To: Design
From: Engineering manager
Subject: Kick-off, rental palletizing robot

A rental firm wants a four-axis palletizing robot on a pedestal, complete with carton gripper, to hire out to packers for a season. Units move between sites several times a year, are bolted down by local fitters and are run hard by people new to them. We plan 200 a year.

What it must do:
- Carry a 23 kg carton besides its gripper, at 2 g. Cartons are closed and flat-topped, 250 x 200 to 600 x 400 mm, and stand tight against each other on the pallet.
- Move 8 cartons a minute with a 90 degree swing, two shifts a day.
- Reach 1,350 mm from the waist axis to the tool axis. At 1,000 mm out, grip carton tops from 250 to 1,500 mm above the floor.
- Swing 140 degrees each way and turn a carton a quarter turn each way.

Limits:
- Floor space 650 x 650 mm, with its connectors but without the cabinet's plugs. Mass 350 kg at most, liftable by crane.
- It runs from a separate cabinet with four 220 V servo drives. The motors are rated 4.3 kW together. Air is at 0.6 MPa.
- Dry indoor halls with cardboard dust, IP20, inside a fenced cell with a door switch.
- Tool interface ISO 9409-1-80-6-M8, as the firm owns other grippers.

Hard use:
- A power cut or emergency stop must neither drop the carton nor let the arm sink.
- Running into an end stop at full speed must not cost a drive.
- A fitter must be able to reset every axis's zero on site without measuring instruments.

We can call on the usual machine builder's shops: foundries, machining, moulding, sheet and plate work, gear cutting, heat treatment, forging, welding and painting, and the trade's suppliers of drives, bearings and pneumatics.

**Design reasoning**

**What the carton asks of the arm**

The carton weighs 226 N, or 450 N at 2 g. The gripping face ends up 367 mm below the wrist pivot, so tops from 250 to 1,500 mm put the pivot between 617 and 1,867 mm. The middle is 1,242 mm; I set the shoulder at 1,185.

**Links and levelling**

A gantry would have to span the pallets and be erected at each site, far outside 650 mm square. An arm fits. With a drive at the elbow, its motor and reducer (8.4 + 13.1 kg) would add 21.5 x 9.81 x 0.7 = 148 Nm to the shoulder. So both arm drives sit at the shoulder. The second turns a 180 mm crank, and a push rod works the forearm's tail.

The lower arm is 700 mm and the forearm 750, with the tool axis 120 ahead of the wrist. The controller keeps 35 to 145 degrees between the arms. At 145 the wrist is 1,383 mm from the shoulder, which gives 1,503 mm of reach. Arms of 600 and 650 would reach only 1,312.

A fifth motor could level the tool, but the cabinet has only four drives. Two levelling rods and a bell crank do it by geometry and pass the tool's tilting moment back to the turntable. The open linkage can pinch, which the fenced cell allows. For zeroing inside the fence, the cabinet needs a mode that keeps the tool below 250 mm/s and runs only while a hand-held enabling switch is pressed.

**Shoulder drives and springs**

| Axis | Motor | Reduction | Rated / peak |
|---|---|---|---|
| Waist | 1.2 kW | 119:1 | 380 / 1,145 Nm |
| Lower arm | 1.2 kW | 153:1 | 695 / 1,960 Nm |
| Crank | 1.5 kW | 153:1 | 784 / 1,960 Nm |
| Tool | 0.4 kW | 50:1 | 39 / 98 Nm |

The carton alone loads the crank with 226 x 0.75 = 170 Nm; with wrist, gripper and links I estimate 350. The lower arm's worst load is about 490 Nm. Two tension springs, stretched 159 mm at 4.9 N/mm, pull 780 N each on a 177 mm lever with the arm 80 degrees forward. That is 276 Nm, over half the standing load, and it leaves the motor free to accelerate.

**The push rod's worst angle**

At 35 degrees between the arms, peak torque puts 1,960 / (0.18 x sin 35) = 19 kN in the rod. A 25 x 4 tube has 264 mm2, so 72 MPa, and it buckles at 64 kN over 700 mm. Each eye has a full-complement roller bearing of 58 kN static rating.

The rod runs in the arm's middle plane and the crank beside it, so the crank is also bent sideways. It is milled from S355 and 45 mm deep between hub and pin. A stub on its inner side runs in a spherical roller bearing in the arm's foot.

**A waist with the cables inside**

Seven leads and an air hose fill about a quarter of a 39 mm bore on the waist axis, so no loop hangs outside to be caught. That calls for a hollow cycloidal reducer, with its motor 70 mm off centre behind a gear pair of 24 and 88 teeth. Its bearings take 1,764 Nm of tilt; standing at full reach needs about 840. Both shoulder axes at peak together would exceed the rating, so the controller limits their sum to 1,400 Nm. A larger reducer would ask for a wider base and neck.

**Stops that spare the reducers**

The loaded waist carries about 430 J at 148 deg/s. Its stop is a soft 30 mm steel post, free for 117 mm up to the bumper's middle. It yields at (30³/6 x 345) / 117 = 13 kN, bends, and is changed. Each shoulder axis has a stud with an 88 mm urethane ring, which the link's flank meets at one end of the range and a dog at the other.

**Holding cartons that stand tight**

A side clamp needs gaps between cartons, so the gripper sucks from above. Separate cups would need moving for each carton size. A foam pad of 278 x 184 mm has forty 27 mm holes, each behind a ball that shuts when the hole is uncovered. At 60 kPa a hole holds 34 N and all forty 1,370 N. The smallest carton covers thirty fully: about 1,030 N against 450. The valve is open without power and the ejector has a non-return valve, so the carton stays on while air lasts.

A 600 x 400 carton has 23 x (0.6² + 0.4²) / 12 = 1.0 kgm2; 39 Nm turns that briskly. The tool axis has no brake, as gravity doesn't load it.

**Plate, tube and bar at 200 a year**

Castings would need patterns for every link. Laser-cut S235 plate and standard tube need none, and changes stay cheap to try. Pedestal, base, turntable, arms and wrist are weldments; faces and bearing seats are cut after welding, when distortion is over. The lower arm is a 90 x 5 square tube, which peak torque stresses to 1,960 / 42.9 cm3 = 46 MPa. Pins are turned from 42CrMo4, the arms' spacers and the neck and tool flanges from C45. Motor flanges and the gripper's chamber and port plates are aluminium.

Motors, reducers, bearings, seals, valve, ejector and plugs are bought.

**Leads along the links**

The wrist's leads and air hose share a 20 mm sleeve tied to the levelling rods, with free bows at the joints. The hose to the gripper hangs 385 mm long, where half a turn asks for 365. Two bows, behind the levelling lug and at the upper rod, bend tighter than the 70 mm I want: I estimate 55 and 47 mm. Both must be laid wider, to 70 mm.

**Building it and moving it**

The waist drive is built on its lid and lowered into the base; neck and turntable follow. The arm with its crank goes between the cheeks, and both shoulder reducers are pushed in from outside. Then come push rod and lower levelling rod, forearm, bell crank, wrist, upper levelling rod, springs and gripper. Each spring spool's bush has its own thread, so it holds the spring while its washer is off.

On site, a socket reaches the four floor anchors through capped holes in the pedestal top. The waist motor comes out through the rear hatch. Four M12 holes in the turntable take eye bolts. An 8 mm pin through paired holes zeroes the lower arm, forearm and tool; the waist has a pointer and a dowelled mastering block.

**Check against the brief**

None of the changes asked for in these notes is in the model below yet; all of them hold up its release.

- Carton of 23 kg: holding force met. At full reach 2 g asks about 2 x 840 - 276 = 1,400 Nm of the two shoulder axes, all that the controller allows, on estimated loads. These must be worked out from the parts' weights before release, and a larger waist reducer chosen if they come out higher; then to be tested. Vacuum on the smallest carton, with ports uncovered: to be tested. The gripper overhangs that carton by 15 mm at two ends, so a taller neighbour standing tight there blocks it. Pad and plates must lose a row of holes at each end, 64 mm in all; the thirty left hold 1,030 N, a quarter less than now on large cartons, whose sideways pull in an emergency stop is to be tested.
- Eight a minute: two swings of 1.1 s, which ask about 680 Nm of the waist for 2.0 s in every 7.5 (350 Nm r.m.s. against 380 rated, even with a carton both ways), four lifts of about 0.7 and 1 s of gripping make 6.0 s of the 7.5 allowed. To be tested, as are two shifts a day; the two sleeve bows, once laid wider, are the first thing to inspect.
- Reach: met, 1,503 mm.
- Heights at 1,000 mm: met, 215 to 1,695 mm.
- Swing and turn: met, 160 and 180 degrees each way.
- Floor space: met, 550 x 585 mm over the connectors.
- Mass: estimated at 300 to 320 kg, to be weighed. Crane lifting: provided for, balance to be tested.
- Supply: met, 4.3 kW at 220 V, with air at 0.6 MPa.
- Tool interface: met, six M8 on an 80 mm circle, with a 50 mm centring bore and an 8 mm pin.
- IP20 and dust: the arm's pivots are sealed, the spring spools' ball bearings are not and must become 6901-2RS. Dust can also block the ports' 0.6 mm bleed holes, so the port plate needs a filter mesh; to be tested.
- Power cut: to be tested. Brakes on three axes hold the arm, and suction holds the carton while air lasts. If air fails too, the non-return valve only buys time: a miss where the cut stops the compressor. The ejector needs its own air receiver, and the cabinet a battery that runs the drives until the carton stands, both sizes to be worked out.
- End stops: to be tested. The waist's post is spent after a full-speed hit.
- Zeroing: met with pins on two axes; the tool's works only with our own gripper on, a miss until the tool flange has an ear with the pin's hole; the waist's, by pointer and block, to be tested.
- 200 a year: not shown yet. The processes need welding jigs but no patterns or dies; the welding and machining hours for four robots a week are to be worked out.

design.py (build123d, millimetres) builds the pieces and their assembly, and ends with product, the parts list, where each made piece names the folder of its shop programs. Part 1 of 4:

FILE: design.py
"""Four-axis palletizing robot on a pedestal, with a foam vacuum gripper.
Sizes are given in the robot's own frame, ROBOT: there the arm reaches toward -x, "near" is -y and "far" is +y."""
from functools import cache
from math import acos, asin, atan2, copysign, cos, degrees, dist, hypot, pi, radians, sin, tan

from build123d import *


# ---- Standards and fits
PITCH = {3: 0.5, 4: 0.7, 5: 0.8, 6: 1, 8: 1.25, 10: 1.5, 12: 1.75}
CLEAR = {3: 3.4, 4: 4.5, 5: 5.5, 6: 6.6, 8: 9, 10: 11, 12: 13.5}
HEAD = {3: 5.5, 4: 7, 5: 8.5, 6: 10, 8: 13, 10: 16, 12: 18}
KEY_AF = {3: 2.5, 4: 3, 5: 4, 6: 5, 8: 6, 10: 8, 12: 10}
SINK = {5: 10, 6: 11, 8: 14, 10: 18}  # counterbores for socket heads
SLIP, WIDE_SLIP, LEAD = 0.04, 0.1, 0.5  # a pilot's play, more for a circled seat, a lead-in chamfer
LIGHT, SNUG, TIGHT, DRIVEN = 0.01, 0.02, 0.03, 0.06  # interference of ball bearings' outer rings, of dowels, of roller bearing cups, and of turned pieces
ROD_BEARING, PUSH_BEARING = (15, 32, 13), (25, 47, 30)  # 3002, SL04 5005: bore, outside, width
ELBOW_BEARING, WRIST_BEARING = (35, 55, 14), (25, 47, 15)  # 32907, 32005
BELL_BEARING, CRANK_BEARING, SPOOL_BEARING, GEAR_BEARING = (35, 62, 20), (40, 80, 28), (12, 24, 6), (55, 72, 9)  # 3007, BS2-2208, 6901, 6811
CLIP = {32: (33.7, 1.2), 62: (65, 2)}  # DIN 472: groove diameter, thickness
SNAP_GROOVE, SNAP_T, SNAP_D, SNAP_APART = 44.5, 1.75, 54, 21  # DIN 471 47, two on each SL04 5005
ZERO_D = 8  # a pin through each pair of these holes holds its axis at zero
SEAL_W, SEAL_OVER = 7, 0.2  # DIN 3760 lip seals: width, and oversize of the rubber coat
KEY_L = {14: 14, 16: 12, 22: 40}  # DIN 6885 keys, by shaft

# ---- Links and pose
SHOULDER_Z, ARM, FOREARM, TAIL, TOOL_AHEAD = 1185, 700, 750, 180, 120
LEAN, DROOP = 27, 38  # lower arm forward of upright, forearm below level
LEANS, DROOPS = (-40, 80), (-15, 100)  # their ranges
LUG_REACH, LUG_ANGLE = 230, 25  # lower levelling parallelogram
EAR_REACH, EAR_ANGLE = 145, 135  # upper levelling parallelogram
ARM_ANGLE = 90 + LEAN

# ---- Pedestal
PED_W, PED_CUT, PED_H, PED_T, PED_TOP_T, PED_FLOOR_T = 550, 75, 525, 3, 20, 15
ANCHOR_AT, ANCHOR_D, ACCESS_D, FLOOR_OPENING = 205, 18, 40, 440  # a drill and a socket reach each anchor through a capped hole in the top
HATCH_W, HATCH_H, HATCH_Z, HATCH_LAP, HATCH_T, HATCH_FRAME_T = 260, 220, 260, 20, 6, 8  # service hatch at the rear
SOCKET_AT, SOCKET_CUT, SOCKET_PITCH = [(-70, -45), (10, -45)], (35, 86), (32, 103)  # Han 16B bulkhead housings
AIR_INLET_AT, EARTH_AT = (85, -45), (-70, -120)
BOARD_AT, BOARD_W, BOARD_H, BOARD_T, BOARD_R, BOARD_HOLES, BOARD_HOLE_D, BOARD_PLUG_AT, STANDOFF = (0, 68), 110, 64, 1.6, 3, (100, 54), 3.2, (12, 24), 10
CELL_X, CELL_ROWS, CELL_PEGS, CELL_PEG_D = -25, (-20, 0), [(2.75, 6), (49.23, -6)], 2.64  # Keystone 2460 AA holders

# ---- Base and waist
BASE_W, BASE_WALL, BASE_R, FOOT_W, FOOT_T, BASE_FLANGE_T = 240, 6, 12, 246, 20, 15
LID_Z, LID_W, LID_T = 790, 252, 20
LID_BORE, GREASE_WAY_Z, GREASE_OUT_R, GREASE_OUT_Z = 110, 6, 46, 31.5  # grease goes in at the lid, rises through the reducer and leaves by the neck
LID_TOP = LID_Z + LID_T
BASE_WAY, BASE_OPENING = (160, 96, 8, (32, 0)), (224, 190)  # the waist motor comes down through the way and out by the hatch
CASE_T, CASE_POCKET, CASE_R, CASE_SEAT = 40, 22, 74, 8.5  # gear case
MODULE, GEAR_TEETH, PINION_TEETH, GEAR_W, PINION_W, BACKLASH = 1.25, 88, 24, 14, 16.5, 0.06
GEAR_Z, GEAR_BORE, GEAR_PCD, PINION_WASHER_T = 770, 54, 69, 3.5
GEAR_WAY, GEAR_PILOT, GEAR_SHOULDER, GEAR_HUB_L = 48, 6.5, 58, 10
WAIST_SEAL, CABLE_SEAT, SEAL_SLEEVE_L, SEAL_LEAD_IN, SEAL_LEAD_ANGLE = (35, 47), 60, 14, 5, 18  # DIN 3760
MOTOR_OFF = MODULE * (GEAR_TEETH + PINION_TEETH) / 2
WAIST_D, WAIST_BODY, WAIST_PCD, WAIST_RING_H, WAIST_SPIGOT = 222, 182, 208, 28, 8  # RV-50C
WAIST_TOP_D, WAIST_OUT_D, WAIST_OUT_Z, WAIST_OUT_PCD, WAIST_RATIO = 160, 128, 884, 104, 32.54
NECK_D, NECK_BORE, NECK_Z, NECK_H, NECK_PCD, NECK_HUB, NECK_RIM, NECK_SPIGOT = 196, 172, 848, 52, 184, 170, 8, 70
CABLE_TUBE_D, CABLE_TUBE_GROUND, CABLE_TUBE_BORE, CABLE_TUBE_Z, CABLE_TUBE_HELD = 45, 44.9, 39, 744, 30
INDEX_AT, INDEX_L, INDEX_W, INDEX_H = (-119, 32), 84, 14, 12
MASTER_R, MASTER_ANGLE, MASTER_W, MASTER_T, MASTER_H = 118, 222, 40, 12, 62
STOP_D, BUMPER_D, BUMPER_L, POST_L, POST_HELD, POST_Y, POST_BLOCK, STOP_DOG, STOP_DOG_R = 30, 56, 36, 200, 65, 83, (50, 80), (25, 40, 25), 155

# ---- Turntable and shoulder
TABLE_Z, TABLE_W, TABLE_T, TABLE_PCD = 923, 320, 15, 140
LIFT_AT = 144  # four M12 for eye bolts DIN 580, whose rings of 54 turn clear of cheeks and ribs
POST_WAY = (90, 136)  # width and floor of the notch that the stop post, bent or not, is lifted through, with the waist at 30 degrees
TABLE_TOP = TABLE_Z + TABLE_T
CHEEK_H = SHOULDER_Z - TABLE_TOP
CHEEK_Y, CHEEK_T, CHEEK_R, CHEEK_PAD, SPOT_FACE = 97, 20, 128, 134, 1
CHEEK_OUT = CHEEK_Y + CHEEK_T
RV_SEAT_Y = CHEEK_OUT - SPOT_FACE
CHEEK_WAY_AT, WAY_D, MOUNT_AT, MOUNT_PITCH = (-60, -200), 36, (-60, -163), 24
WALL_T, WALL_H, SLOT_W, SLOT_FLOOR, BUFFER_Y, BUFFER_W, BUFFER_H = 15, 132, 70, 22, 58, 44, 18
REAR_WAY_AT, REAR_MOUNT_AT, REAR_STEP = (35, 70), (35, 107), (10, 84)
RIB_X, RIB_W, RIB_H, RIB_T = 104, 34, 160, 12
POINTER_R, POINTER_W, POINTER_T, POINTER_H = 127, 32, 8, 99
# Each shoulder axis has one stud with a urethane ring: the link's flank meets it just past one end of the range, and its dog past the other.
# A ring takes 155 J, the loaded arm at full speed with its weight, by giving 16 of its 26 at 27 kN. That is 7 degrees and 3400 Nm, of which only the rotor's 45% passes the reducer
STOP_R, STOP_PAST, RING_D, RING_L, STUD_D, STUD_COLLAR, STUD_BOSS, STUD_BEVEL = 145, 1, 88, 44, 36, (46, 13), 38, 4
# The dogs' faces lean back, so that their tips pass inside the walls and the buffers
DOG_LEAN, DOG_REACH, DOG_TIP, DOG_ROOT, DOG_BLOCK = 38, 26, 8, (27, 10), (30, 20)  # reach and root count from the first touch; the block's depth and thickness
ZERO_AT, ZERO_DROOP = (4, 10), 45  # along a dog's face and behind it; zero is the arm upright and the forearm 45 down
OUTPUT_Y, RV_D, RV_SEAT, RV_PCD, RV_OUT_D, RV_OUT_PCD, RV_PILOT, RV_RATIO = 82, 222, 190, 204, 160, 120, 50, 153  # 80E size
RV_FLANGE_T, RV_LENGTH, RV_BOLT_SEAT = 18, 70, 53
FLANGE_D, FLANGE_Y, FLANGE_T, FLANGE_NOSE, FLANGE_WEB, NIPPLE_R = 232, 122, 44, 176, 19, 75
# At 24 kN a screw the washers press the aluminium with 175 MPa, and friction holds the case with 5900 Nm, for the reducer's 3920 in an emergency stop.
FLANGE_WASHER, FLANGE_SINK, FLANGE_SUNK = (8.4, 16, 1.6), 17, 9  # ISO 7089; the counterbore, and the depth of the head's underside
RV_GREASE_R, RV_GREASE_IN = 46, 10  # the grease way in a reducer's output, and how far from its face it turns outward
MOTOR_Y = (196, 172)  # the near motor's face and the far one's
# Servos: frame, spigot, its height, bolt circle, screw, flange, body, encoder cap, shaft, its length, collar, key
BIG = (130, 110, 5, 145, 8, 14, 134, 28, 22, 55, 8, 6)
SHORT = (*BIG[:6], 106, 24, *BIG[8:])
MID = (80, 70, 3, 90, 5, 9, 150, 30, 16, 35, 19, 5)
SMALL = (60, 50, 3, 70, 5, 7, 76, 26, 14, 30, 12, 5)

# ---- Lower arm, crank and rods
TUBE_W, TUBE_WALL, TUBE_R, TUBE_FROM, TUBE_TO, ARM_CAP_T = 90, 5, 10, 56, 536, 5
PLATE_T, FOOT_R, FOOT_TO, FORK_FROM, DRUM_D, VENT_AT, VENT_D = 15, 98, 210, 490, 152, 170, 16
ARM_IN, ARM_OUT = TUBE_W / 2, TUBE_W / 2 + PLATE_T
SPACER_D, SPACER_SPIGOT = 176, 70
REAR_FOOT_R, REAR_HOLLOW = 89, (105, 47)  # the drive plate passes under the lower rod, and cradles the bumper
FOOT_RECESS, FOOT_RECESS_R, FOOT_RECESS_TO, FOOT_CUT_R, FOOT_RIM_TO = 10, 86, 97, 82, 130  # the bearing plate makes room for the crank
# The crank is 45 deep from the hub to the pin, 30 at the hub, and 20 where it passes beside the arm. The push rod's 19 kN stress it to 130 MPa, 230 in the fillets, of 335
CRANK_DEEP, CRANK_HUB_T, CRANK_T, CRANK_R, CRANK_TIP, CRANK_HOLLOW, CRANK_FILLET = 45, 30, 20, 88, 37, (118, 47), 3
CRANK_HUB_R, CRANK_GUSSET, CRANK_DEEP_FROM, CRANK_PAD, CRANK_CLOCK = 83, (110, 38, 25), 85, (153, 191, 47), 60  # clocked so that three bolts stand under its lever
STUB_D, STUB_L, STUB_COLLAR, CRANK_FLOAT, FOOT_HUB_D, FOOT_HUB_L = 42, 23, 46, 1.5, 98, 32
STUB_CLIP, STUB_END = (37.5, 48, SNAP_T), 6  # DIN 471 40: groove, outside, thickness
CRANK_PIN_D, PIN_PILOT, PIN_FLANGE_D, PIN_FLANGE_T, PIN_PCD, PIN_SUNK = 40, 28, 66, 14, 50, 8.5
PUSH_EYE, LEVEL_EYE = (33, 45, 28, 25), (22, 32, 22, 20)  # radius, reach of the tang, its width, thickness
PUSH_TUBE, LEVEL_TUBE = (25, 4), (20, 2.5)
# Each rod's tube is bevelled and welded through its whole wall, on the eye's spigot as backing: the push rod's welds carry 29 MPa at rated torque and 72 at peak
SPIGOT_L, SPIGOT_PLAY, WELD_LAND = 8, 0.6, 0.5
BELL_Y, BELL_HUB, BELL_TIP = 69, 48, 24
BELL_HUB_Y, BELL_HUB_D, BELL_HUB_L, BELL_SHOULDER = 62, 76, 29, 2
ROD_Y, ROD_WRIST_Y, ROD_SHOULDER = 55, 30, 2.5  # the link pins' heads pass the forearm's side by 5.5
EAR_PIN_D, EAR_HEAD_D, EAR_FLOAT, EAR_BUSH_D = 20, 26, 0.5, 19
SPACER_NOSE, SPACER_FOOT, FINE_EDGE = (20, 2.5), 28, 0.2  # a nose for the rod bearing's inner ring, and a foot that takes the nut's 25 kN at 90 MPa
ELBOW_STOP, ELBOW_PAD, PAD_SEAT = 33, (104, 144, 76, 15), (98, 148, 10)  # least angle between forearm and arm; pad and seat from, to, (width,) thickness along the forearm
LOOM_D, WRAP_D, WRAP_ENDS, UPPER_TIES = 20, 42, (96, 600), (150, 320, 490)
LOWER_TIES = (110, 215, 320)  # the last stands far enough from the bell crank for the loom to flex there on 4 diameters
LOOM_BOW, LOOM_PASS = (50, 85, 520), (246, 60)  # the loom's slack above the last tie, from the rod, and where it passes the bell crank's rear pin
HOSE_CLIP, CLIP_W, CLIP_T, CLIP_TAB = 14, 12, 2, 9  # rubber-lined P-clips
CAP_D, CAP_T, WASHER_D, WASHER_T, CRANK_WASHER_T = 36, 8, 32, 4, 6
PIN_HEAD_D, PIN_HEAD_T, PIN_SOCKET, PIN_SOCKET_DEPTH = 20, 4, 8, 5

# ---- Forearm and its pivots
FORE_W, FORE_T, NOSE_R, TAIL_R, KNEE, KNEE_R, BELLY_SLOT = 76, 4, 38, 42, (68, 54), 12, (80, 34)
FORE_OUT = FORE_W / 2
HUB_D, HUB_SHOULDER_Y, BOSS_D, BOSS_PLAY = 64, 14, 46, 2
ELBOW_COLLAR, WRIST_COLLAR, ELBOW_HEAD, ELBOW_HEAD_T, ELBOW_PCD = 42, 30, 68, 8, 55
WRIST_HEAD, WRIST_HEAD_T, WRIST_PCD, HUB_SHOULDER = 54, 6, 42, 3

# ---- Balancing springs
SPRING_Y, SPRING_D, SPRING_WIRE, SPRING_COILS, SPRING_FREE, HOOK_L = 119, 44, 6.5, 71, 537, 35
ANCHOR_R, ANCHOR_LEAN, SPOOL_D, SPOOL_RIM, SPOOL_RIM_T, SPOOL_GROOVE, BUSH_FOOT, BUSH_SHOULDER = 178, 10, 29, 34, 2, 7, 24, 15.5
BUSH_THREAD, BUSH_RELIEF, BUSH_FLATS = (10, 13), (7.8, 3.5), (21, 4)  # M10 and its length; the relief; the flats, and where they start
BRACKET_L, BRACKET_W, BRACKET_H, BRACKET_T, BRACKET_PITCH, BRACKET_MITRE = 68, 30, 56, 12, 40, 25  # the spring's end coil swings past the mitred flanks

# ---- Wrist and gripper
WRIST_IN, WRIST_T, WRIST_R, EAR_R, WRIST_NOSE, WRIST_FLOOR_T, WRIST_FRONT = 44, 10, 37, 23, 158, 12, (6, 60)
WRIST_OUT = WRIST_IN + WRIST_T
WRIST_LUG, WRIST_LUG_Z = (38, 24, 25), 24
WRIST_WAY_AT, TOOL_ZERO_R = (-70, 39), 66
WAVE_D, WAVE_PCD, WAVE_PILOT, WAVE_RING_H, WAVE_H, WAVE_OUT_D, WAVE_OUT_PCD, WAVE_RATIO = 107, 96, 67, 24, 44, 68, 36, 50  # size 25 unit
TOOL_D, TOOL_T, TOOL_PCD, TOOL_BORE, TOOL_RECESS = 100, 18, 80, 50, 6.5  # ISO 9409-1-80-6-M8
BOX_L, BOX_W, BOX_H, BOX_T, BOX_TOP_T, BOX_FLOOR_T, COVE_R, COVER_FLANGE = 158, 140, 176, 2, 8, 8, 28, 28
BOX_RIB, EXHAUST_AT, COVER_SCREW_AT = (88, 8, 8), (36, -113), [(-68, -66), (-68, -122)]
EXHAUST_GROMMET, HOSE_GROMMET, HOSE_AT = (11, 16), (18, 22), (-20, -36)  # bore, hole in the sheet
VALVE_AT, VALVE_FEET, VALVE_T, COVER_PLAY, CLINCH_D = (-20, -48), 3, 27, 0.2, 5.4
RED_L, RED_W, RED_T, RED_R, RED_PITCH, SUCTION_D = 98, 142, 30, 3, (32, 118), 20
PAD_L, PAD_W, PAD_R, PAD_T, PAD_HOLE, PORT_PITCH, PORT_GRID = 186, 280, 10, 20, 27, 32, (5, 8)
CHAMBER_T, GASKET_T, SEAT_T, PORT_T = 15, 1, 2, 12
CHANNEL_W, CHANNEL_DEPTH, CHAMBER_SUNK, GASKET_SQUEEZED = 12, 8, 7.5, 0.85
PORT_D, PORT_DEPTH, BALL_D, SEAT_D, INLET_D, INLET_OFF, BLEED_D, BLEED_OFF = 8, 9, 6, 4, 2.5, 2.6, 0.6, 3.1  # ball valves


def polar(at, reach, angle):
    return (at[0] + reach * cos(radians(angle)), at[1] + reach * sin(radians(angle)))


def turned(at, angle):
    return polar((0, 0), hypot(*at), degrees(atan2(at[1], at[0])) + angle)


def circle_of(count, across, start=0):
    return [polar((0, 0), across / 2, start + 360 * k / count) for k in range(count)]


def groups_of_three(across):
    """A cycloidal reducer's output bolts, between its three crankshafts."""
    return [at for aside in (0, -24, 24) for at in circle_of(3, across, 60 + aside)]


def corners(w, h, at=(0, 0)):
    return [(at[0] + i * w / 2, at[1] + j * h / 2) for i in (-1, 1) for j in (-1, 1)]


# ---- Pivots, as (x, z), and heights that follow from the sizes
O = (0, 0)
SHOULDER = (0, SHOULDER_Z)
ELBOW = polar(SHOULDER, ARM, ARM_ANGLE)
WRIST = polar(ELBOW, -FOREARM, DROOP)
CRANK_PIN, TAIL_PIN = polar(SHOULDER, TAIL, DROOP), polar(ELBOW, TAIL, DROOP)
LUG, EAR = polar(O, LUG_REACH, LUG_ANGLE), polar(O, EAR_REACH, EAR_ANGLE)
LUG_PIN, BELL_REAR = polar(SHOULDER, LUG_REACH, LUG_ANGLE), polar(ELBOW, LUG_REACH, LUG_ANGLE)
BELL_FRONT, EAR_PIN = polar(ELBOW, EAR_REACH, EAR_ANGLE), polar(WRIST, EAR_REACH, EAR_ANGLE)
ANCHOR = polar(SHOULDER, ANCHOR_R, 90 + ANCHOR_LEAN)
SPRING_SPAN, SPRING_ANGLE = dist(ANCHOR, ELBOW), degrees(atan2(ELBOW[1] - ANCHOR[1], ELBOW[0] - ANCHOR[0]))
HOOK_REACH = (SPOOL_D + SPRING_WIRE) / 2
SPRING_FITTED = SPRING_SPAN + 2 * HOOK_REACH
TOOL_X, DECK_Z = WRIST[0] - TOOL_AHEAD, WRIST[1] - WRIST_R
WAVE_Z = DECK_Z - WRIST_FLOOR_T
BOX_Z = WAVE_Z - WAVE_H - TOOL_T
RED_Z = BOX_Z - BOX_H - RED_T
CHAMBER_Z = RED_Z - CHAMBER_T
PORT_Z = CHAMBER_Z - GASKET_SQUEEZED - SEAT_T - PORT_T
CASE_Z = LID_Z - CASE_T
POST_AT, POST_Z = (BASE_W / 2 + POST_BLOCK[0] / 2, POST_Y), TABLE_Z - 2 - POST_L
ARM_STOP = 90 + LEANS[0] - STOP_PAST - degrees(asin((ARM_IN + RING_D / 2) / STOP_R))
CRANK_STOP = DROOPS[0] - STOP_PAST - degrees(asin((CRANK_TIP + RING_D / 2) / STOP_R))
ARM_STUD, CRANK_STUD = polar(O, STOP_R, ARM_STOP), polar(O, STOP_R, CRANK_STOP)
ARM_DOG, CRANK_DOG = ARM_STOP - 90 - LEANS[1] - STOP_PAST, CRANK_STOP - DROOPS[1] - STOP_PAST  # where a link sees its ring when its dog touches
CRANK_FLANK = degrees(acos((CRANK_R - CRANK_TIP) / TAIL))
UPPER_SKEW = degrees(atan2(ROD_Y - ROD_WRIST_Y, FOREARM - 2 * LEVEL_EYE[1]))
UPPER_TUBE_L = hypot(ROD_Y - ROD_WRIST_Y, FOREARM - 2 * LEVEL_EYE[1])

FOOT_BOLTS, FOOT_DOWELS = corners(180, 140) + corners(70, 160), [(0, -90), (0, 90)]
HATCH_SCREWS = [(x, y * (HATCH_H + HATCH_LAP) / 2) for x in (-(HATCH_W + HATCH_LAP) / 2, 0, (HATCH_W + HATCH_LAP) / 2) for y in (-1, 1)]
SOCKET_SCREWS = [p for at in SOCKET_AT for p in corners(*SOCKET_PITCH, at)]
LID_SCREWS = corners(216, 216) + corners(140, 216)
LID_DOWELS, ANCHORS, LIFT_HOLES = [(-20, 108), (20, -108)], corners(2 * ANCHOR_AT, 2 * ANCHOR_AT), corners(2 * LIFT_AT, 2 * LIFT_AT)
WAIST_SCREWS, WAIST_OUT_SCREWS, GEAR_SCREWS = circle_of(8, WAIST_PCD, 22.5), groups_of_three(WAIST_OUT_PCD), circle_of(6, GEAR_PCD)
WAIST_OUT_DOWEL, TABLE_DOWEL = [polar(O, WAIST_OUT_PCD / 2, 120)], [(0, TABLE_PCD / 2)]
CASE_SCREWS, CASE_DOWELS = [polar(O, 67, a) for a in (55, 118, 180, 242, 305)], [polar(O, 67, a) for a in (150, 274)]
INDEX_SCREWS = [(INDEX_AT[0], INDEX_AT[1] + k * 28) for k in (-1, 1)]
MASTER_PITCH, MASTER_SCREW = 26, [polar(O, MASTER_R, MASTER_ANGLE)]
MASTER_DOWELS = [polar(MASTER_SCREW[0], k * MASTER_PITCH / 2, MASTER_ANGLE + 90) for k in (-1, 1)]
NECK_SCREWS, TABLE_SCREWS = circle_of(8, NECK_PCD, 22.5), circle_of(8, TABLE_PCD, 22.5)
RV_SCREWS, RV_OUT_SCREWS, RV_OUT_DOWEL = circle_of(16, RV_PCD, 11.25), groups_of_three(RV_OUT_PCD), [polar(O, RV_OUT_PCD / 2, 120)]
CRANK_SCREWS, CRANK_DOWEL = [[turned(at, CRANK_CLOCK) for at in holes] for holes in (RV_OUT_SCREWS, RV_OUT_DOWEL)]
JIG_HOLES = [*[polar(O, (FOOT_R + FOOT_RECESS_R) / 2, a) for a in (65, 120)], (112, 0)]
LUG_CLIP, BELL_CLIPS = (196, -30), [(125, 78), (-45, 85)]
NEAR_NIPPLES, FAR_NIPPLES = circle_of(2, 2 * NIPPLE_R, 90), circle_of(2, 2 * NIPPLE_R)  # one above the other on both flanges, of which the far one is turned
ELBOW_SCREWS, BRACKET_SCREWS = circle_of(3, ELBOW_PCD), [(k * BRACKET_PITCH / 2, BRACKET_W - CHEEK_T / 2) for k in (-1, 1)]
PIN_SCREWS, WRIST_SCREWS = circle_of(6, PIN_PCD, 30), circle_of(3, WRIST_PCD)
WAVE_SCREWS, WAVE_OUT_SCREWS, WAVE_OUT_DOWEL = circle_of(10, WAVE_PCD), circle_of(6, WAVE_OUT_PCD), [(-28, 0)]
FRONT_CLIP = (-34, 54)
TOOL_SCREWS, TOOL_DOWEL = circle_of(6, TOOL_PCD, 30), [(TOOL_PCD / 2, 0)]
RED_SCREWS, RED_PLUGS, EJECTOR_SCREWS, VALVE_PITCH = corners(*RED_PITCH), (-39, 39), [(0, -33), (0, 33)], 60
PORTS = [((i - (PORT_GRID[0] - 1) / 2) * PORT_PITCH, (j - (PORT_GRID[1] - 1) / 2) * PORT_PITCH) for i in range(PORT_GRID[0]) for j in range(PORT_GRID[1])]
CHANNELS = [(PORTS[k], PORTS[k + PORT_GRID[1] - 1]) for k in range(0, len(PORTS), PORT_GRID[1])] + [((PORTS[0][0], 0), (PORTS[-1][0], 0))]
PAD_SCREWS, PAD_SUNK = corners(168, 2 * PORT_PITCH) + corners(168, 6 * PORT_PITCH) + corners(3 * PORT_PITCH, 256), 5.5  # from above, so that the port plate comes off with its foam

ON_FLOOR, HANGING = (Align.CENTER, Align.CENTER, Align.MIN), (Align.CENTER, Align.CENTER, Align.MAX)


# ======================================================================== sketches and features
def belt(*discs):
    """The face inside a belt laid anticlockwise round discs (x, y, r); r = 0 is a corner, r < 0 a hollow."""
    ways = [atan2(b[1] - a[1], b[0] - a[0]) - acos((a[2] - b[2]) / dist(a[:2], b[:2])) for a, b in zip(discs, discs[1:] + discs[:1])]
    edges = []
    for k, (x, y, r) in enumerate(discs):
        come, go, after = ways[k - 1], ways[k], discs[(k + 1) % len(discs)]
        sweep = (go - come) % (2 * pi) if r > 0 else -((come - go) % (2 * pi))
        if r:
            edges.append(Edge.make_three_point_arc(*[polar((x, y), r, degrees(come + f * sweep)) for f in (0, 0.5, 1)]))
        edges.append(Edge.make_line(polar((x, y), r, degrees(go)), polar(after, after[2], degrees(go))))
    return Face(Wire(edges))


def rounded(w, h, r, at=O):
    return belt(*[(at[0] + i * (w / 2 - r), at[1] + j * (h / 2 - r), r) for i, j in ((1, -1), (1, 1), (-1, 1), (-1, -1))])


def outline(*points):
    return belt(*[(x, y, 0) for x, y in points])


def hexagon(af):
    return outline(*circle_of(6, af / cos(pi / 6)))


def half_section(*points, edge=LEAD):
    """A turned piece's half section from (diameter, z), anticlockwise; its outside corners are chamfered."""
    points, out = [Vector(d / 2, 0, z) for d, z in points], []
    for before, here, after in zip(points[-1:] + points, points, points[1:] + points[:1]):
        come, go = (here - before).normalized(), (after - here).normalized()
        sharp = edge and here.X and come.X * go.Z - come.Z * go.X > 0.99 and min((here - before).length, (after - here).length) > 2 * edge
        out += [here - come * edge, here + go * edge] if sharp else [here]
    return Face(Wire.make_polygon(out))


def bent(runs, bends, t):
    """Section in XZ of a sheet that starts along +X: straight runs with bends (angle, inner radius) between them."""
    at, way, under, over = Vector(0, 0, 0), 0, [], []
    across = lambda a: Vector(-sin(radians(a)), 0, cos(radians(a)))
    for run, (angle, r) in zip(runs, [*bends, (0, 0)]):
        to = at + across(way - 90) * run
        if run:
            under.append(Edge.make_line(at, to))
            over.append(Edge.make_line(at + across(way) * t, to + across(way) * t))
        at = to
        if angle:
            centre = at + across(way) * (r + t)
            for edges, radius in ((under, r + t), (over, r)):
                edges.append(Edge.make_three_point_arc(*[centre - across(way + f * angle) * radius for f in (0, 0.5, 1)]))
            way += angle
            at = centre - across(way) * (r + t)
    return Face(Wire([*under, Edge.make_line(at, at + across(way) * t), *over, Edge.make_line((0, 0, 0), (0, 0, t))]))


def drill(places, z, d, depth, lead=0, side=1, on=Plane.XY):
    """Holes from the face at height z: downward, or upward with side = -1."""
    with Locations(*[on.location * Location((x, y, z), (0 if side > 0 else 180, 0, 0)) for x, y in places]):
        Cylinder(d / 2, depth, align=HANGING, mode=Mode.SUBTRACT)
        if lead:
            Cone(d / 2, d / 2 + lead, lead, align=HANGING, mode=Mode.SUBTRACT)


def tap_blind(places, z, size, depth, side=1, on=Plane.XY):
    drill(places, z, size, depth, side=side, on=on)
    drill(places, z, size - PITCH[size], depth + 3 * PITCH[size], side=side, on=on)


def counterbore(places, z, size, through, sunk, side=1):
    drill(places, z, CLEAR[size], through, side=side)
    drill(places, z, SINK[size], sunk, side=side)


def bearing_seat(t, bearing, shoulder, side=1):
    """A seat through a plate of thickness t, with a shoulder and a DIN 472 groove."""
    face, (groove, clip) = t if side > 0 else 0, CLIP[bearing[1]]
    drill([O], face, bearing[1] - 4, t, side=side)
    drill([O], face, bearing[1] - LIGHT, t - shoulder, LEAD, side)
    drill([O], face - side * (t - shoulder - bearing[2] - clip - 0.1), groove, clip + 0.1, side=side)


def on_dog(ring_at, along, behind):
    """A point of a stop dog, from where its face first touches the ring: outward along the face, and behind it."""
    return polar(polar(polar(O, STOP_R, ring_at), RING_D / 2 + behind, ring_at - DOG_LEAN - 90), along, ring_at - DOG_LEAN)


def dog(ring_at):
    """The tip of a stop dog and the hollow at its root, as discs; its face looks anticlockwise."""
    return [(*on_dog(ring_at, DOG_REACH - DOG_TIP, DOG_TIP), DOG_TIP), (*on_dog(ring_at, -DOG_ROOT[0], -DOG_ROOT[1]), -DOG_ROOT[1])]


ARM_ZERO, CRANK_ZERO = on_dog(ARM_DOG, *ZERO_AT), on_dog(CRANK_DOG, *ZERO_AT)


def grease_way(z, clock, out, rim):
    """From a reducer's face at height z, and outward at the angle out to an M6 nipple in the rim."""
    ahead, aside = polar(O, RV_GREASE_R, clock - out)
    across = Plane(Rot(0, 0, out) * Plane.YZ.location)
    drill([polar(O, RV_GREASE_R, clock)], z, 5, RV_GREASE_IN + 4)
    drill([(aside, z - RV_GREASE_IN)], rim, 6, 8, on=across)
    drill([(aside, z - RV_GREASE_IN)], rim, 5, rim - ahead + 4, on=across)


def clip_hole(at, way, d=LOOM_D):
    """The screw of a P-clip whose cable runs this way over at."""
    return polar(at, d / 2 + CLIP_TAB, way + 90)


def cut_out(face, z, depth):
    extrude(face.moved(Pos(0, 0, z)), depth, dir=(0, 0, -1), mode=Mode.SUBTRACT)


def slab(face, t, z=0):
    extrude(face.moved(Pos(0, 0, z)), t, dir=(0, 0, 1))


def gear_face(teeth):
    """Involute teeth, 20 degrees, one of them on +X."""
    r, pressure = MODULE * teeth / 2, radians(20)
    half = lambda at: degrees((pi * MODULE / 2 - BACKLASH) / (2 * r) + tan(pressure) - pressure - tan(a := acos(r * cos(pressure) / at)) + a)
    root, form, tip, edges = r - 1.25 * MODULE, r - 0.7 * MODULE, r + MODULE, []
    toe = 180 / teeth - degrees(0.08 * MODULE / root)
    for k in range(teeth):
        at = lambda radius, angle: polar(O, radius, 360 * k / teeth + angle)
        for s in (-1, 1):
            edges.append(Edge.make_three_point_arc(at(root, s * toe), at(root + 0.2 * MODULE, s * (0.8 * half(form) + 0.2 * toe)), at(form, s * half(form))))
            edges.append(Edge.make_three_point_arc(*[at(radius, s * half(radius)) for radius in (form, r, tip)]))
        edges.append(Edge.make_three_point_arc(at(tip, -half(tip)), at(tip, 0), at(tip, half(tip))))
        edges.append(Edge.make_line(at(root, toe), at(root, 360 / teeth - toe)))
    return Face(Wire(edges))


@cache
def ring(inner, outer, length, edge=LEAD):
    with BuildPart() as p:
        revolve(half_section((inner, 0), (outer, 0), (outer, length), (inner, length), edge=edge), Axis.Z)
    return p.part


# ======================================================================== pedestal and base
MITRE = tan(radians(22.5))
PANEL_HALF = PED_W / 2 - PED_CUT - PED_T * MITRE
PANEL = ([2 * PANEL_HALF - PED_T * MITRE, hypot(PED_CUT, PED_CUT) - 3 * PED_T * MITRE], [(45, PED_T)])
HATCH_AT = (PANEL_HALF, PED_H - HATCH_Z)


def pedestal_inside():
    far, near = PED_W / 2 - 2 * PED_T, PANEL_HALF - PED_T * MITRE
    return belt(*[(x, y, PED_T) for x, y in ((far, -near), (far, near), (near, far), (-near, far), (-far, near), (-far, -near), (-near, -far), (near, -far))])


@cache
def make_pedestal_panel():
    with BuildPart() as p:
        extrude(bent(*PANEL, PED_T), PED_H, dir=(0, 1, 0))
    return p.part


def make_pedestal_rear_panel():
    with BuildPart() as p:
        add(make_pedestal_panel())
        cut_out(rounded(HATCH_W, HATCH_H, 15, HATCH_AT), PED_T, PED_T)
        drill([(HATCH_AT[0] + x, HATCH_AT[1] + y) for x, y in HATCH_SCREWS], PED_T, CLEAR[5], PED_T)
    return p.part


def hatch_face():
    return rounded(HATCH_W + 2 * HATCH_LAP, HATCH_H + 2 * HATCH_LAP, 8)


def make_hatch_frame():
    with BuildPart() as p:
        slab(hatch_face(), HATCH_FRAME_T)
        cut_out(rounded(HATCH_W, HATCH_H, 15), HATCH_FRAME_T, HATCH_FRAME_T)
        drill([*HATCH_SCREWS, EARTH_AT], HATCH_FRAME_T, 5, HATCH_FRAME_T)
    return p.part


def make_pedestal_top():
    with BuildPart() as p:
        slab(pedestal_inside(), PED_TOP_T)
        cut_out(rounded(*BASE_WAY), PED_TOP_T, PED_TOP_T)
        drill(FOOT_BOLTS, PED_TOP_T, CLEAR[12], PED_TOP_T)
        drill(FOOT_DOWELS, PED_TOP_T, 10 - SNUG, PED_TOP_T, LEAD)
        drill(ANCHORS, PED_TOP_T, ACCESS_D, PED_TOP_T)
    return p.part


def make_pedestal_floor():
    with BuildPart() as p:
        slab(pedestal_inside(), PED_FLOOR_T)
        cut_out(rounded(FLOOR_OPENING, FLOOR_OPENING, 120), PED_FLOOR_T, PED_FLOOR_T)
        drill(ANCHORS, PED_FLOOR_T, ANCHOR_D, PED_FLOOR_T)
    return p.part


def make_connector_plate():
    with BuildPart() as p:
        slab(hatch_face(), HATCH_T)
        for at in SOCKET_AT:
            cut_out(rounded(*SOCKET_CUT, 3, at), HATCH_T, HATCH_T)
        drill(HATCH_SCREWS, HATCH_T, CLEAR[5], HATCH_T)
        drill(SOCKET_SCREWS, HATCH_T, 4, HATCH_T)
        drill(corners(*BOARD_HOLES, BOARD_AT), HATCH_T, 3, HATCH_T)
        drill([AIR_INLET_AT], HATCH_T, 16, HATCH_T)  # M16 x 1
    return p.part


def make_battery_board():
    with BuildPart() as p:
        slab(rounded(BOARD_W, BOARD_H, BOARD_R), BOARD_T)
        drill(corners(*BOARD_HOLES), BOARD_T, BOARD_HOLE_D, BOARD_T)
        drill([(CELL_X + x, row + y) for row in CELL_ROWS for x, y in CELL_PEGS], BOARD_T, CELL_PEG_D, BOARD_T)
    return p.part


def make_base_foot():
    with BuildPart() as p:
        slab(rounded(FOOT_W, FOOT_W, BASE_R), FOOT_T)
        cut_out(rounded(*BASE_WAY), FOOT_T, FOOT_T)
        drill(FOOT_BOLTS, FOOT_T, 12, FOOT_T)
        drill(FOOT_DOWELS, 0, 10 + SLIP, FOOT_T, LEAD, -1)
    return p.part


BASE_TUBE_L = LID_Z - BASE_FLANGE_T - PED_H - FOOT_T


def make_base_tube():
    with BuildPart() as p:
        slab(rounded(BASE_W, BASE_W, BASE_R), BASE_TUBE_L)
        cut_out(rounded(BASE_W - 2 * BASE_WALL, BASE_W - 2 * BASE_WALL, BASE_R - BASE_WALL), BASE_TUBE_L, BASE_TUBE_L)
    return p.part


def make_base_flange():
    with BuildPart() as p:
        slab(rounded(BASE_W, BASE_W, BASE_R), BASE_FLANGE_T)
        cut_out(rounded(*BASE_OPENING, 25), BASE_FLANGE_T, BASE_FLANGE_T)
        drill(LID_SCREWS, BASE_FLANGE_T, 10, BASE_FLANGE_T)
        drill(LID_DOWELS, BASE_FLANGE_T, 10 - SNUG, BASE_FLANGE_T, LEAD)
    return p.part


def make_base_lid():
    with BuildPart() as p:
        slab(rounded(LID_W, LID_W, BASE_R), LID_T)
        drill([O], LID_T, LID_BORE, LID_T)
        drill([O], LID_T, WAIST_BODY + WIDE_SLIP, WAIST_SPIGOT, LEAD)
        drill(LID_SCREWS, LID_T, CLEAR[10], LID_T)
        drill(LID_DOWELS, 0, 10 + SLIP, LID_T, LEAD, -1)
        drill(WAIST_SCREWS, LID_T, 8, LID_T)
        drill(CASE_SCREWS, LID_T, 6, LID_T)
        drill(CASE_DOWELS + MASTER_DOWELS, LID_T, 6 - SNUG, LID_T)
        drill(INDEX_SCREWS, LID_T, 5, LID_T)
        drill(MASTER_SCREW, LID_T, CLEAR[6], LID_T)
        drill([(0, GREASE_WAY_Z)], -LID_W / 2, 8, 8, side=-1, on=Plane.XZ)  # M8 x 1
        drill([(0, GREASE_WAY_Z)], -LID_W / 2, 7, (LID_W - LID_BORE) / 2 + 1, side=-1, on=Plane.XZ)
    return p.part


def motor_screws(servo, at=O):
    return [(at[0] + x, at[1] + y) for x, y in circle_of(4, servo[3], 45)]


def make_gear_case():
    edge = MOTOR_OFF + MID[0] / 2 - 10
    with BuildPart() as p:
        slab(belt((0, 0, CASE_R), (edge, -32, 10), (edge, 32, 10)), CASE_T)
        cut_out(belt((0, 0, 58), (MOTOR_OFF, 0, 21)), CASE_T, CASE_POCKET)
        drill([O], CASE_T, CABLE_TUBE_D + 3, CASE_T)
        drill([O], CASE_T - CASE_POCKET, GEAR_BEARING[1], CASE_SEAT, LEAD)  # the outer ring floats, since the reducer locates the gear
        drill([O], CASE_T - CASE_POCKET - CASE_SEAT, CABLE_SEAT, SEAL_W + LEAD, LEAD)
        drill([(MOTOR_OFF, 0)], CASE_T, 38, CASE_T)
        drill([(MOTOR_OFF, 0)], 0, MID[1], MID[2] + 1, LEAD, -1)
        drill([(MOTOR_OFF, 0)], MID[2] + 1, WAIST_SEAL[1], SEAL_W, LEAD, -1)
        tap_blind(motor_screws(MID, (MOTOR_OFF, 0)), 0, 5, 12.5, -1)
        drill(CASE_SCREWS, CASE_T, CLEAR[6], CASE_T)
        drill(CASE_DOWELS, CASE_T, 6 + SLIP, 12, LEAD)
    return p.part


def gear_blank(teeth, bore, width):
    """Turned to the tip circle, before hobbing."""
    with BuildPart() as p:
        add(ring(bore, MODULE * (teeth + 2), width, 0))
        drill([O], 0, bore, width, LEAD, -1)
    return p.part


def hubbed(rim, stock=0):
    """The centre gear's body: the reducer's input carries its upper end, and a ball bearing on its hub the lower; stock: left for grinding."""
    seat, shoulder = GEAR_BEARING[0] + LIGHT + stock, GEAR_BEARING[2] - GEAR_HUB_L
    with BuildPart() as p:
        slab(rim, GEAR_W)
        revolve(half_section((0, -GEAR_HUB_L), (seat, -GEAR_HUB_L), (seat, shoulder), (GEAR_SHOULDER, shoulder), (GEAR_SHOULDER, 1), (0, 1)), Axis.Z)
        drill([O], -GEAR_HUB_L, GEAR_WAY, GEAR_HUB_L + GEAR_W, side=-1)
        drill([O], GEAR_W, GEAR_BORE - stock, GEAR_PILOT, LEAD)
        drill([O], GEAR_W - GEAR_PILOT, GEAR_WAY, GEAR_PILOT, (GEAR_BORE - stock - GEAR_WAY) / 2)
    return p.part


def centre_gear_blank(stock):
    return hubbed(Face(Wire.make_circle(MODULE * (GEAR_TEETH + 2) / 2)), stock)


def make_centre_gear():
    with BuildPart() as p:
        add(hubbed(gear_face(GEAR_TEETH)))
        counterbore(GEAR_SCREWS, 0, 5, GEAR_W, 6, -1)
    return p.part


KEYWAY_TO = MID[8] / 2 + 2.3  # DIN 6885


def make_waist_pinion():
    with BuildPart() as p:
        slab(gear_face(PINION_TEETH), PINION_W)
        drill([O], 0, MID[8], PINION_W, LEAD, -1)
        cut_out(rounded(KEYWAY_TO, MID[11], 0, (KEYWAY_TO / 2, 0)), PINION_W, PINION_W)
    return p.part


SEAL_TAPER = 2 * SEAL_LEAD_IN * tan(radians(SEAL_LEAD_ANGLE))


def make_seal_sleeve(stock=0):
    """The waist motor's seal runs on it; it is wider than the pinion, so that the motor goes in with its pinion on."""
    d, bore = WAIST_SEAL[0], MID[8] + 3 + SLIP - stock
    with BuildPart() as p:
        revolve(half_section((bore, 0), (d + stock, 0), (d + stock, SEAL_SLEEVE_L - SEAL_LEAD_IN * (1 + stock / SEAL_TAPER)), (d - SEAL_TAPER, SEAL_SLEEVE_L), (bore, SEAL_SLEEVE_L), edge=0), Axis.Z)
        drill([O], 0, bore, SEAL_SLEEVE_L, LEAD, -1)
    return p.part


def make_pinion_washer():
    with BuildPart() as p:
        revolve(half_section((CLEAR[5], 0), (24, 0), (24, PINION_WASHER_T), (11.2, PINION_WASHER_T), (CLEAR[5], PINION_WASHER_T - 2.85)), Axis.Z)
    return p.part


NECK_FLANGE_H = TABLE_Z - WAIST_OUT_Z


def make_neck_flange():
    rim, seat = NECK_Z + NECK_H - WAIST_OUT_Z, CABLE_TUBE_GROUND - TIGHT
    pilot = WAIST_OUT_D - SLIP + WIDE_SLIP  # 128 F7 on the RV-50C's output, as pilot and dowel go on at once
    with BuildPart() as p:
        revolve(half_section((seat, 0), (pilot, 0), (pilot, -4), (NECK_BORE - 0.1, -4), (NECK_BORE - 0.1, rim), (NECK_D, rim), (NECK_D, rim + NECK_RIM),
                             (NECK_HUB, rim + NECK_RIM), (NECK_HUB, NECK_FLANGE_H), (NECK_SPIGOT - SLIP, NECK_FLANGE_H), (NECK_SPIGOT - SLIP, NECK_FLANGE_H + 6),
                             (CABLE_TUBE_BORE, NECK_FLANGE_H + 6), (CABLE_TUBE_BORE, CABLE_TUBE_HELD), (seat, CABLE_TUBE_HELD)), Axis.Z)
        counterbore(WAIST_OUT_SCREWS, NECK_FLANGE_H, 10, NECK_FLANGE_H, 14)
        tap_blind(TABLE_SCREWS, NECK_FLANGE_H, 10, 18)
        drill(WAIST_OUT_DOWEL, 0, 10 - SNUG, 15, LEAD, -1)
        drill(TABLE_DOWEL, NECK_FLANGE_H, 10 - SNUG, 15, LEAD)
        drill(NECK_SCREWS, rim + NECK_RIM, CLEAR[5], NECK_RIM)
        drill([(GREASE_OUT_R, 0)], 0, 5, GREASE_OUT_Z, side=-1)
        drill([(0, GREASE_OUT_Z)], NECK_HUB / 2, 8, 8, on=Plane.YZ)  # M8 x 1
        drill([(0, GREASE_OUT_Z)], NECK_HUB / 2, 7, NECK_HUB / 2 - GREASE_OUT_R + 4, on=Plane.YZ)
    return p.part


def make_neck_sleeve():
    with BuildPart() as p:
        add(ring(NECK_BORE, NECK_D, NECK_H))
        tap_blind(NECK_SCREWS, NECK_H, 5, 10)
    return p.part


CABLE_TUBE_L = WAIST_OUT_Z + CABLE_TUBE_HELD - CABLE_TUBE_Z


def make_cable_tube(stock=0):
    """Its tapered end goes down through the lip seal."""
    d = CABLE_TUBE_GROUND
    with BuildPart() as p:
        revolve(half_section((CABLE_TUBE_BORE, 0), (d - SEAL_TAPER, 0), (d + stock, SEAL_LEAD_IN * (1 + stock / SEAL_TAPER)), (d + stock, CABLE_TUBE_L - LEAD - stock / 2), (d - 2 * LEAD, CABLE_TUBE_L),
                             (CABLE_TUBE_BORE, CABLE_TUBE_L)), Axis.Z)
    return p.part


def make_index_bar():
    with BuildPart() as p:
        slab(rounded(INDEX_W, INDEX_L, 2), INDEX_H)
        counterbore([(0, y - INDEX_AT[1]) for _, y in INDEX_SCREWS], INDEX_H, 5, INDEX_H, 6)
    return p.part


def make_mastering_block():
    with BuildPart() as p:
        slab(rounded(MASTER_W, MASTER_H, 2, (0, MASTER_H / 2)), MASTER_T)
        tap_blind([(0, MASTER_T / 2)], 0, 6, 12, on=Plane.XZ)
        drill([(k * MASTER_PITCH / 2, MASTER_T / 2) for k in (-1, 1)], 0, 6 + SLIP, 12, LEAD, on=Plane.XZ)
    return p.part


def make_post_block():
    w, h = POST_BLOCK
    with BuildPart() as p:
        slab(rounded(w, w, 0), h)
        drill([O], h, STOP_D, POST_HELD, LEAD)
        drill([O], h, CLEAR[10], h)
    return p.part


def make_stop_post():
    with BuildPart() as p:
        add(ring(0, STOP_D - SLIP, POST_L))
        tap_blind([O], 0, 10, 20, -1)
    return p.part


# ======================================================================== turntable
def make_turntable_plate():
    with BuildPart() as p:
        slab(rounded(TABLE_W, TABLE_W, 16), TABLE_T)
        cut_out(rounded(POST_WAY[0], POST_WAY[0], 20, (POST_WAY[1] + POST_WAY[0] / 2, 0)), TABLE_T, TABLE_T)
        drill([O], 0, NECK_SPIGOT, TABLE_T, LEAD, -1)
        drill(TABLE_SCREWS, TABLE_T, CLEAR[10], TABLE_T)
        drill(TABLE_DOWEL, 0, 10 + SLIP, TABLE_T, LEAD, -1)
        drill(LIFT_HOLES, TABLE_T, 12, TABLE_T)
    return p.part


CHEEK_TOP = Plane(Rot(0, 0, ANCHOR_LEAN) * Pos(0, CHEEK_PAD, 0) * Rot(-90, 0, 0))  # the pad for the spring bracket


def mount_holes(at=O):
    return [(at[0] + k * MOUNT_PITCH / 2, at[1]) for k in (-1, 1)]

def cheek(outside, *rear):
    """The reducer's seat and its spot face are cut after welding; outside is the face that looks away from the arm, and rear the discs of the rear edge."""
    face = CHEEK_T * (outside > 0)
    pad = [(*polar(polar(O, CHEEK_PAD - 5, 90 + ANCHOR_LEAN), k * BRACKET_L / 2, ANCHOR_LEAN), 5) for k in (1, -1)]
    with BuildPart() as p:
        slab(belt((-CHEEK_R, -CHEEK_H, 0), (CHEEK_R, -CHEEK_H, 0), *rear, *pad, (0, 0, CHEEK_R)), CHEEK_T)
        drill([O], face, RV_D + 4, SPOT_FACE, side=outside)
        drill([O], face - outside * SPOT_FACE, RV_SEAT + WIDE_SLIP, CHEEK_T, LEAD, outside)
        drill(RV_SCREWS, CHEEK_T, 8, CHEEK_T)
        drill([CHEEK_WAY_AT], CHEEK_T, WAY_D, CHEEK_T)
        drill(mount_holes(MOUNT_AT), CHEEK_T, 6, CHEEK_T)
        tap_blind([(k * BRACKET_PITCH / 2, -CHEEK_T / 2) for k in (-1, 1)], 0, 8, 17, on=CHEEK_TOP)
    return p.part


def make_near_cheek():
    with BuildPart() as p:
        add(cheek(1, (0, 0, CHEEK_R)))
        drill([CRANK_STUD], CHEEK_T, STUD_D + 0.4, CHEEK_T)
        drill([turned(CRANK_ZERO, ZERO_DROOP)], CHEEK_T, ZERO_D, CHEEK_T, LEAD)
    return p.part


def make_far_cheek():
    with BuildPart() as p:
        add(cheek(-1, (CHEEK_R + 60, -70, -60), (*ARM_STUD, STUD_BOSS)))
    wall_top = WALL_H - CHEEK_H
    with BuildPart() as p:
        slab(belt((CHEEK_R, -CHEEK_H, 0), (TABLE_W / 2 - 4, -CHEEK_H, 0), (185, -100, 20), (*LUG, BELL_TIP), (*ARM_STUD, STUD_BOSS), (CHEEK_R - WALL_T, wall_top, 0), (CHEEK_R, wall_top, 0)), PLATE_T)
        drill([LUG], PLATE_T, ROD_BEARING[0], PLATE_T, LEAD)
        drill([ARM_STUD], PLATE_T, STUD_D + 0.4, PLATE_T, STUD_BEVEL)  # welded flush, under the bumper
        drill([clip_hole(LUG_CLIP, 90)], PLATE_T, 6, PLATE_T)
    return p.part


def stop_stud(nose):
    """It goes through a cheek up to its collar, and is welded on both faces."""
    collar, t = STUD_COLLAR
    with BuildPart() as p:
        revolve(half_section((0, -CHEEK_T), (STUD_D - 2 * STUD_BEVEL, -CHEEK_T), (STUD_D, STUD_BEVEL - CHEEK_T), (STUD_D, 0), (collar, 0), (collar, t), (STUD_D, t), (STUD_D, t + nose), (0, t + nose)), Axis.Z)
    return p.part


def make_stop_stud():
    return stop_stud(RING_L)


def make_long_stop_stud():
    return stop_stud(PLATE_T + RING_L)


def make_stop_dog():
    with BuildPart() as p:
        slab(rounded(*STOP_DOG[:2], 0), STOP_DOG[2])
    return p.part


def make_waist_pointer():
    with BuildPart() as p:
        slab(belt((-POINTER_W / 2, 0, 0), (3 - POINTER_W / 2, 3 - POINTER_H, 3), (POINTER_W / 2 - 3, 3 - POINTER_H, 3), (POINTER_W / 2, 0, 0)), POINTER_T)
    return p.part


def motor_flange(motor_y, nipples):
    """Closes the reducer's grease room; besides the motor's shaft, only the nipples pass through its web."""
    seat, top = RV_SEAT_Y + RV_FLANGE_T - FLANGE_Y, motor_y - FLANGE_Y
    hollow = dict.fromkeys([(44, top - FLANGE_WEB), (160, top - FLANGE_WEB), (160, seat + 19), (RV_SEAT, seat + 19)])
    with BuildPart() as p:
        revolve(half_section((RV_D + 1, 0), (FLANGE_D, 0), (FLANGE_D, FLANGE_T), (FLANGE_NOSE, FLANGE_T), (FLANGE_NOSE, top), (BIG[1], top), (BIG[1], top - 6), (55, top - 6), (55, top - 15),
                             (44, top - 15), *hollow, (RV_SEAT, seat), (RV_D + 1, seat)), Axis.Z)
        drill(RV_SCREWS, FLANGE_T, CLEAR[8], FLANGE_T - seat)
        drill(RV_SCREWS, FLANGE_T, FLANGE_SINK, FLANGE_SUNK + FLANGE_WASHER[2])
        tap_blind(motor_screws(BIG), top, 8, 13)
        drill(nipples, top, 6, FLANGE_WEB)
    return p.part


def make_near_motor_flange():
    return motor_flange(MOTOR_Y[0], NEAR_NIPPLES)


def make_far_motor_flange():
    return motor_flange(MOTOR_Y[1], FAR_NIPPLES)


# ======================================================================== lower arm, crank and rods
def make_arm_tube():
    with BuildPart() as p:
        length = TUBE_TO - TUBE_FROM
        slab(rounded(TUBE_W, TUBE_W, TUBE_R), length)
        cut_out(rounded(TUBE_W - 2 * TUBE_WALL, TUBE_W - 2 * TUBE_WALL, TUBE_R - TUBE_WALL), length, length)
    return p.part


DRUM_GAP = degrees(atan2(ARM_IN + 0.3, ((DRUM_D / 2 - TUBE_WALL) ** 2 - (ARM_IN + 0.3) ** 2) ** 0.5))
DRUM = ([0, 0], [(360 - 2 * DRUM_GAP, DRUM_D / 2 - TUBE_WALL)])


def make_arm_drum():
    with BuildPart() as p:
        extrude(bent(*DRUM, TUBE_WALL), TUBE_W, dir=(0, 1, 0))
    return p.part


def make_arm_cap():
    with BuildPart() as p:
        slab(rounded(TUBE_W - 2, TUBE_W - 2, TUBE_R - 1), ARM_CAP_T)
        drill([O], ARM_CAP_T, 6, ARM_CAP_T)  # vent
    return p.part


@cache
def make_pad_seat():
    with BuildPart() as p:
        slab(rounded(PAD_SEAT[1] - PAD_SEAT[0], TUBE_W, 0, (sum(PAD_SEAT[:2]) / 2, 0)), PAD_SEAT[2])
    return p.part


@cache
def make_elbow_pad():
    with BuildPart() as p:
        slab(rounded(ELBOW_PAD[1] - ELBOW_PAD[0], ELBOW_PAD[2], 4, (sum(ELBOW_PAD[:2]) / 2, 0)), ELBOW_PAD[3])
    return p.part


def foot_plate_face(*rest):
    """The tongue on the tube, and the front of the foot; rest: the discs that follow, round the back."""
    return belt((FOOT_TO - 6, 6 - ARM_IN, 6), (FOOT_TO - 6, ARM_IN - 6, 6), (118, ARM_IN + 40, -40), (0, 0, FOOT_R), *rest)


def make_drive_plate():
    face = foot_plate_face(*dog(ARM_DOG), (0, 0, REAR_FOOT_R), (REAR_HOLLOW[0], -ARM_IN - REAR_HOLLOW[1], -REAR_HOLLOW[1]))
    with BuildPart() as p:
        slab(face.mirror(Plane.XZ), PLATE_T)
        drill([(ARM_ZERO[0], -ARM_ZERO[1])], PLATE_T, ZERO_D, PLATE_T, LEAD)
        drill([O], PLATE_T, SPACER_SPIGOT, PLATE_T, LEAD)
        drill(RV_OUT_SCREWS, PLATE_T, 12, PLATE_T)
        drill(RV_OUT_DOWEL, PLATE_T, 12 - SNUG, PLATE_T, LEAD)
        drill([(VENT_AT, 0)], PLATE_T, VENT_D, PLATE_T)
    return p.part


def make_arm_dog():
    """Welded inside the drive plate's dog, it widens the face that meets the bumper."""
    deep, t = DOG_BLOCK
    with BuildPart() as p:
        slab(belt((*on_dog(ARM_DOG, -DOG_ROOT[0], deep), 4), dog(ARM_DOG)[0], (*on_dog(ARM_DOG, -DOG_ROOT[0], 4), 4)), t)
        drill([ARM_ZERO], t, CLEAR[10], t)
    return p.part


def make_bearing_plate():
    step = [(*polar(O, FOOT_CUT_R + 8.5, FOOT_RIM_TO + a), r) for a, r in ((0, 8), (12, -8))]
    with BuildPart() as p:
        slab(foot_plate_face(*step, (0, 0, FOOT_CUT_R), (73, -ARM_IN - 8, -8)), PLATE_T)
        cut_out(belt((0, 0, FOOT_RECESS_R), (FOOT_RECESS_TO, -ARM_IN, 12)), PLATE_T, FOOT_RECESS)
        drill([O], PLATE_T, FOOT_HUB_D + 0.4, PLATE_T)
        drill(JIG_HOLES, PLATE_T, CLEAR[5], PLATE_T)
        drill([(VENT_AT, 0)], PLATE_T, VENT_D, PLATE_T)
    return p.part


def make_foot_hub():
    """The crank bearing's outer ring floats in it, since both reducers locate."""
    with BuildPart() as p:
        add(ring(CRANK_BEARING[1] - 6, FOOT_HUB_D, FOOT_HUB_L))
        drill([O], FOOT_HUB_L, CRANK_BEARING[1], CRANK_BEARING[2] + CRANK_FLOAT, LEAD)
    return p.part


@cache
def make_far_fork_plate():
    with BuildPart() as p:
        slab(belt((0, 0, ARM_IN), (FORK_FROM - ARM + 6, ARM_IN - 6, 6), (FORK_FROM - ARM + 6, 6 - ARM_IN, 6)), PLATE_T)
        drill([O], PLATE_T, ELBOW_BEARING[0], PLATE_T, LEAD)
    return p.part


def make_near_fork_plate():
    with BuildPart() as p:
        add(make_far_fork_plate())
        drill(ELBOW_SCREWS, PLATE_T, 5, PLATE_T)
    return p.part


def make_arm_spacer():
    t = OUTPUT_Y - ARM_OUT
    with BuildPart() as p:
        revolve(half_section((RV_PILOT, -6), (SPACER_SPIGOT - SLIP, -6), (SPACER_SPIGOT - SLIP, 0), (SPACER_D, 0), (SPACER_D, t), (RV_PILOT, t)), Axis.Z)
        drill(RV_OUT_SCREWS, t, CLEAR[12], t)
        drill(RV_OUT_DOWEL, 0, 12 + SLIP, t, LEAD, -1)
        grease_way(t, 0, 0, SPACER_D / 2)
    return p.part


def relief(depth, *islands):
    """What the mill takes from the crank's inner face, round these islands."""
    with BuildPart() as p:
        slab(rounded(4 * TAIL, 4 * TAIL, 0), depth)
        for island in islands:
            cut_out(island, depth, depth)
        fillet(p.edges().group_by(Axis.Z)[-1], CRANK_FILLET)
    return p.part


def crank_reliefs():
    """Depth and islands of the strip that passes the arm, and of the hub's face."""
    x, y, gusset = CRANK_GUSSET
    pad = lambda more: Face(Wire.make_circle(CRANK_PAD[2] + more)).moved(Pos(*polar(O, *CRANK_PAD[:2])))
    boss = belt((0, 0, CRANK_HUB_R), (*polar(O, CRANK_HUB_R + 13, -62), -12), (TAIL, -CRANK_R, 5), (TAIL + 10, 0, 47), (x, y, -gusset))
    lever = belt((0, 0, -CRANK_DEEP_FROM), (*polar(O, CRANK_DEEP_FROM + 5, -38), 4), (TAIL, -CRANK_R, 5), (TAIL + 30, 10, 50), (*polar(O, CRANK_DEEP_FROM + 7, -8), 6))
    return [(CRANK_DEEP - CRANK_T, boss, pad(0)), (CRANK_DEEP - CRANK_HUB_T, lever, pad(5))]
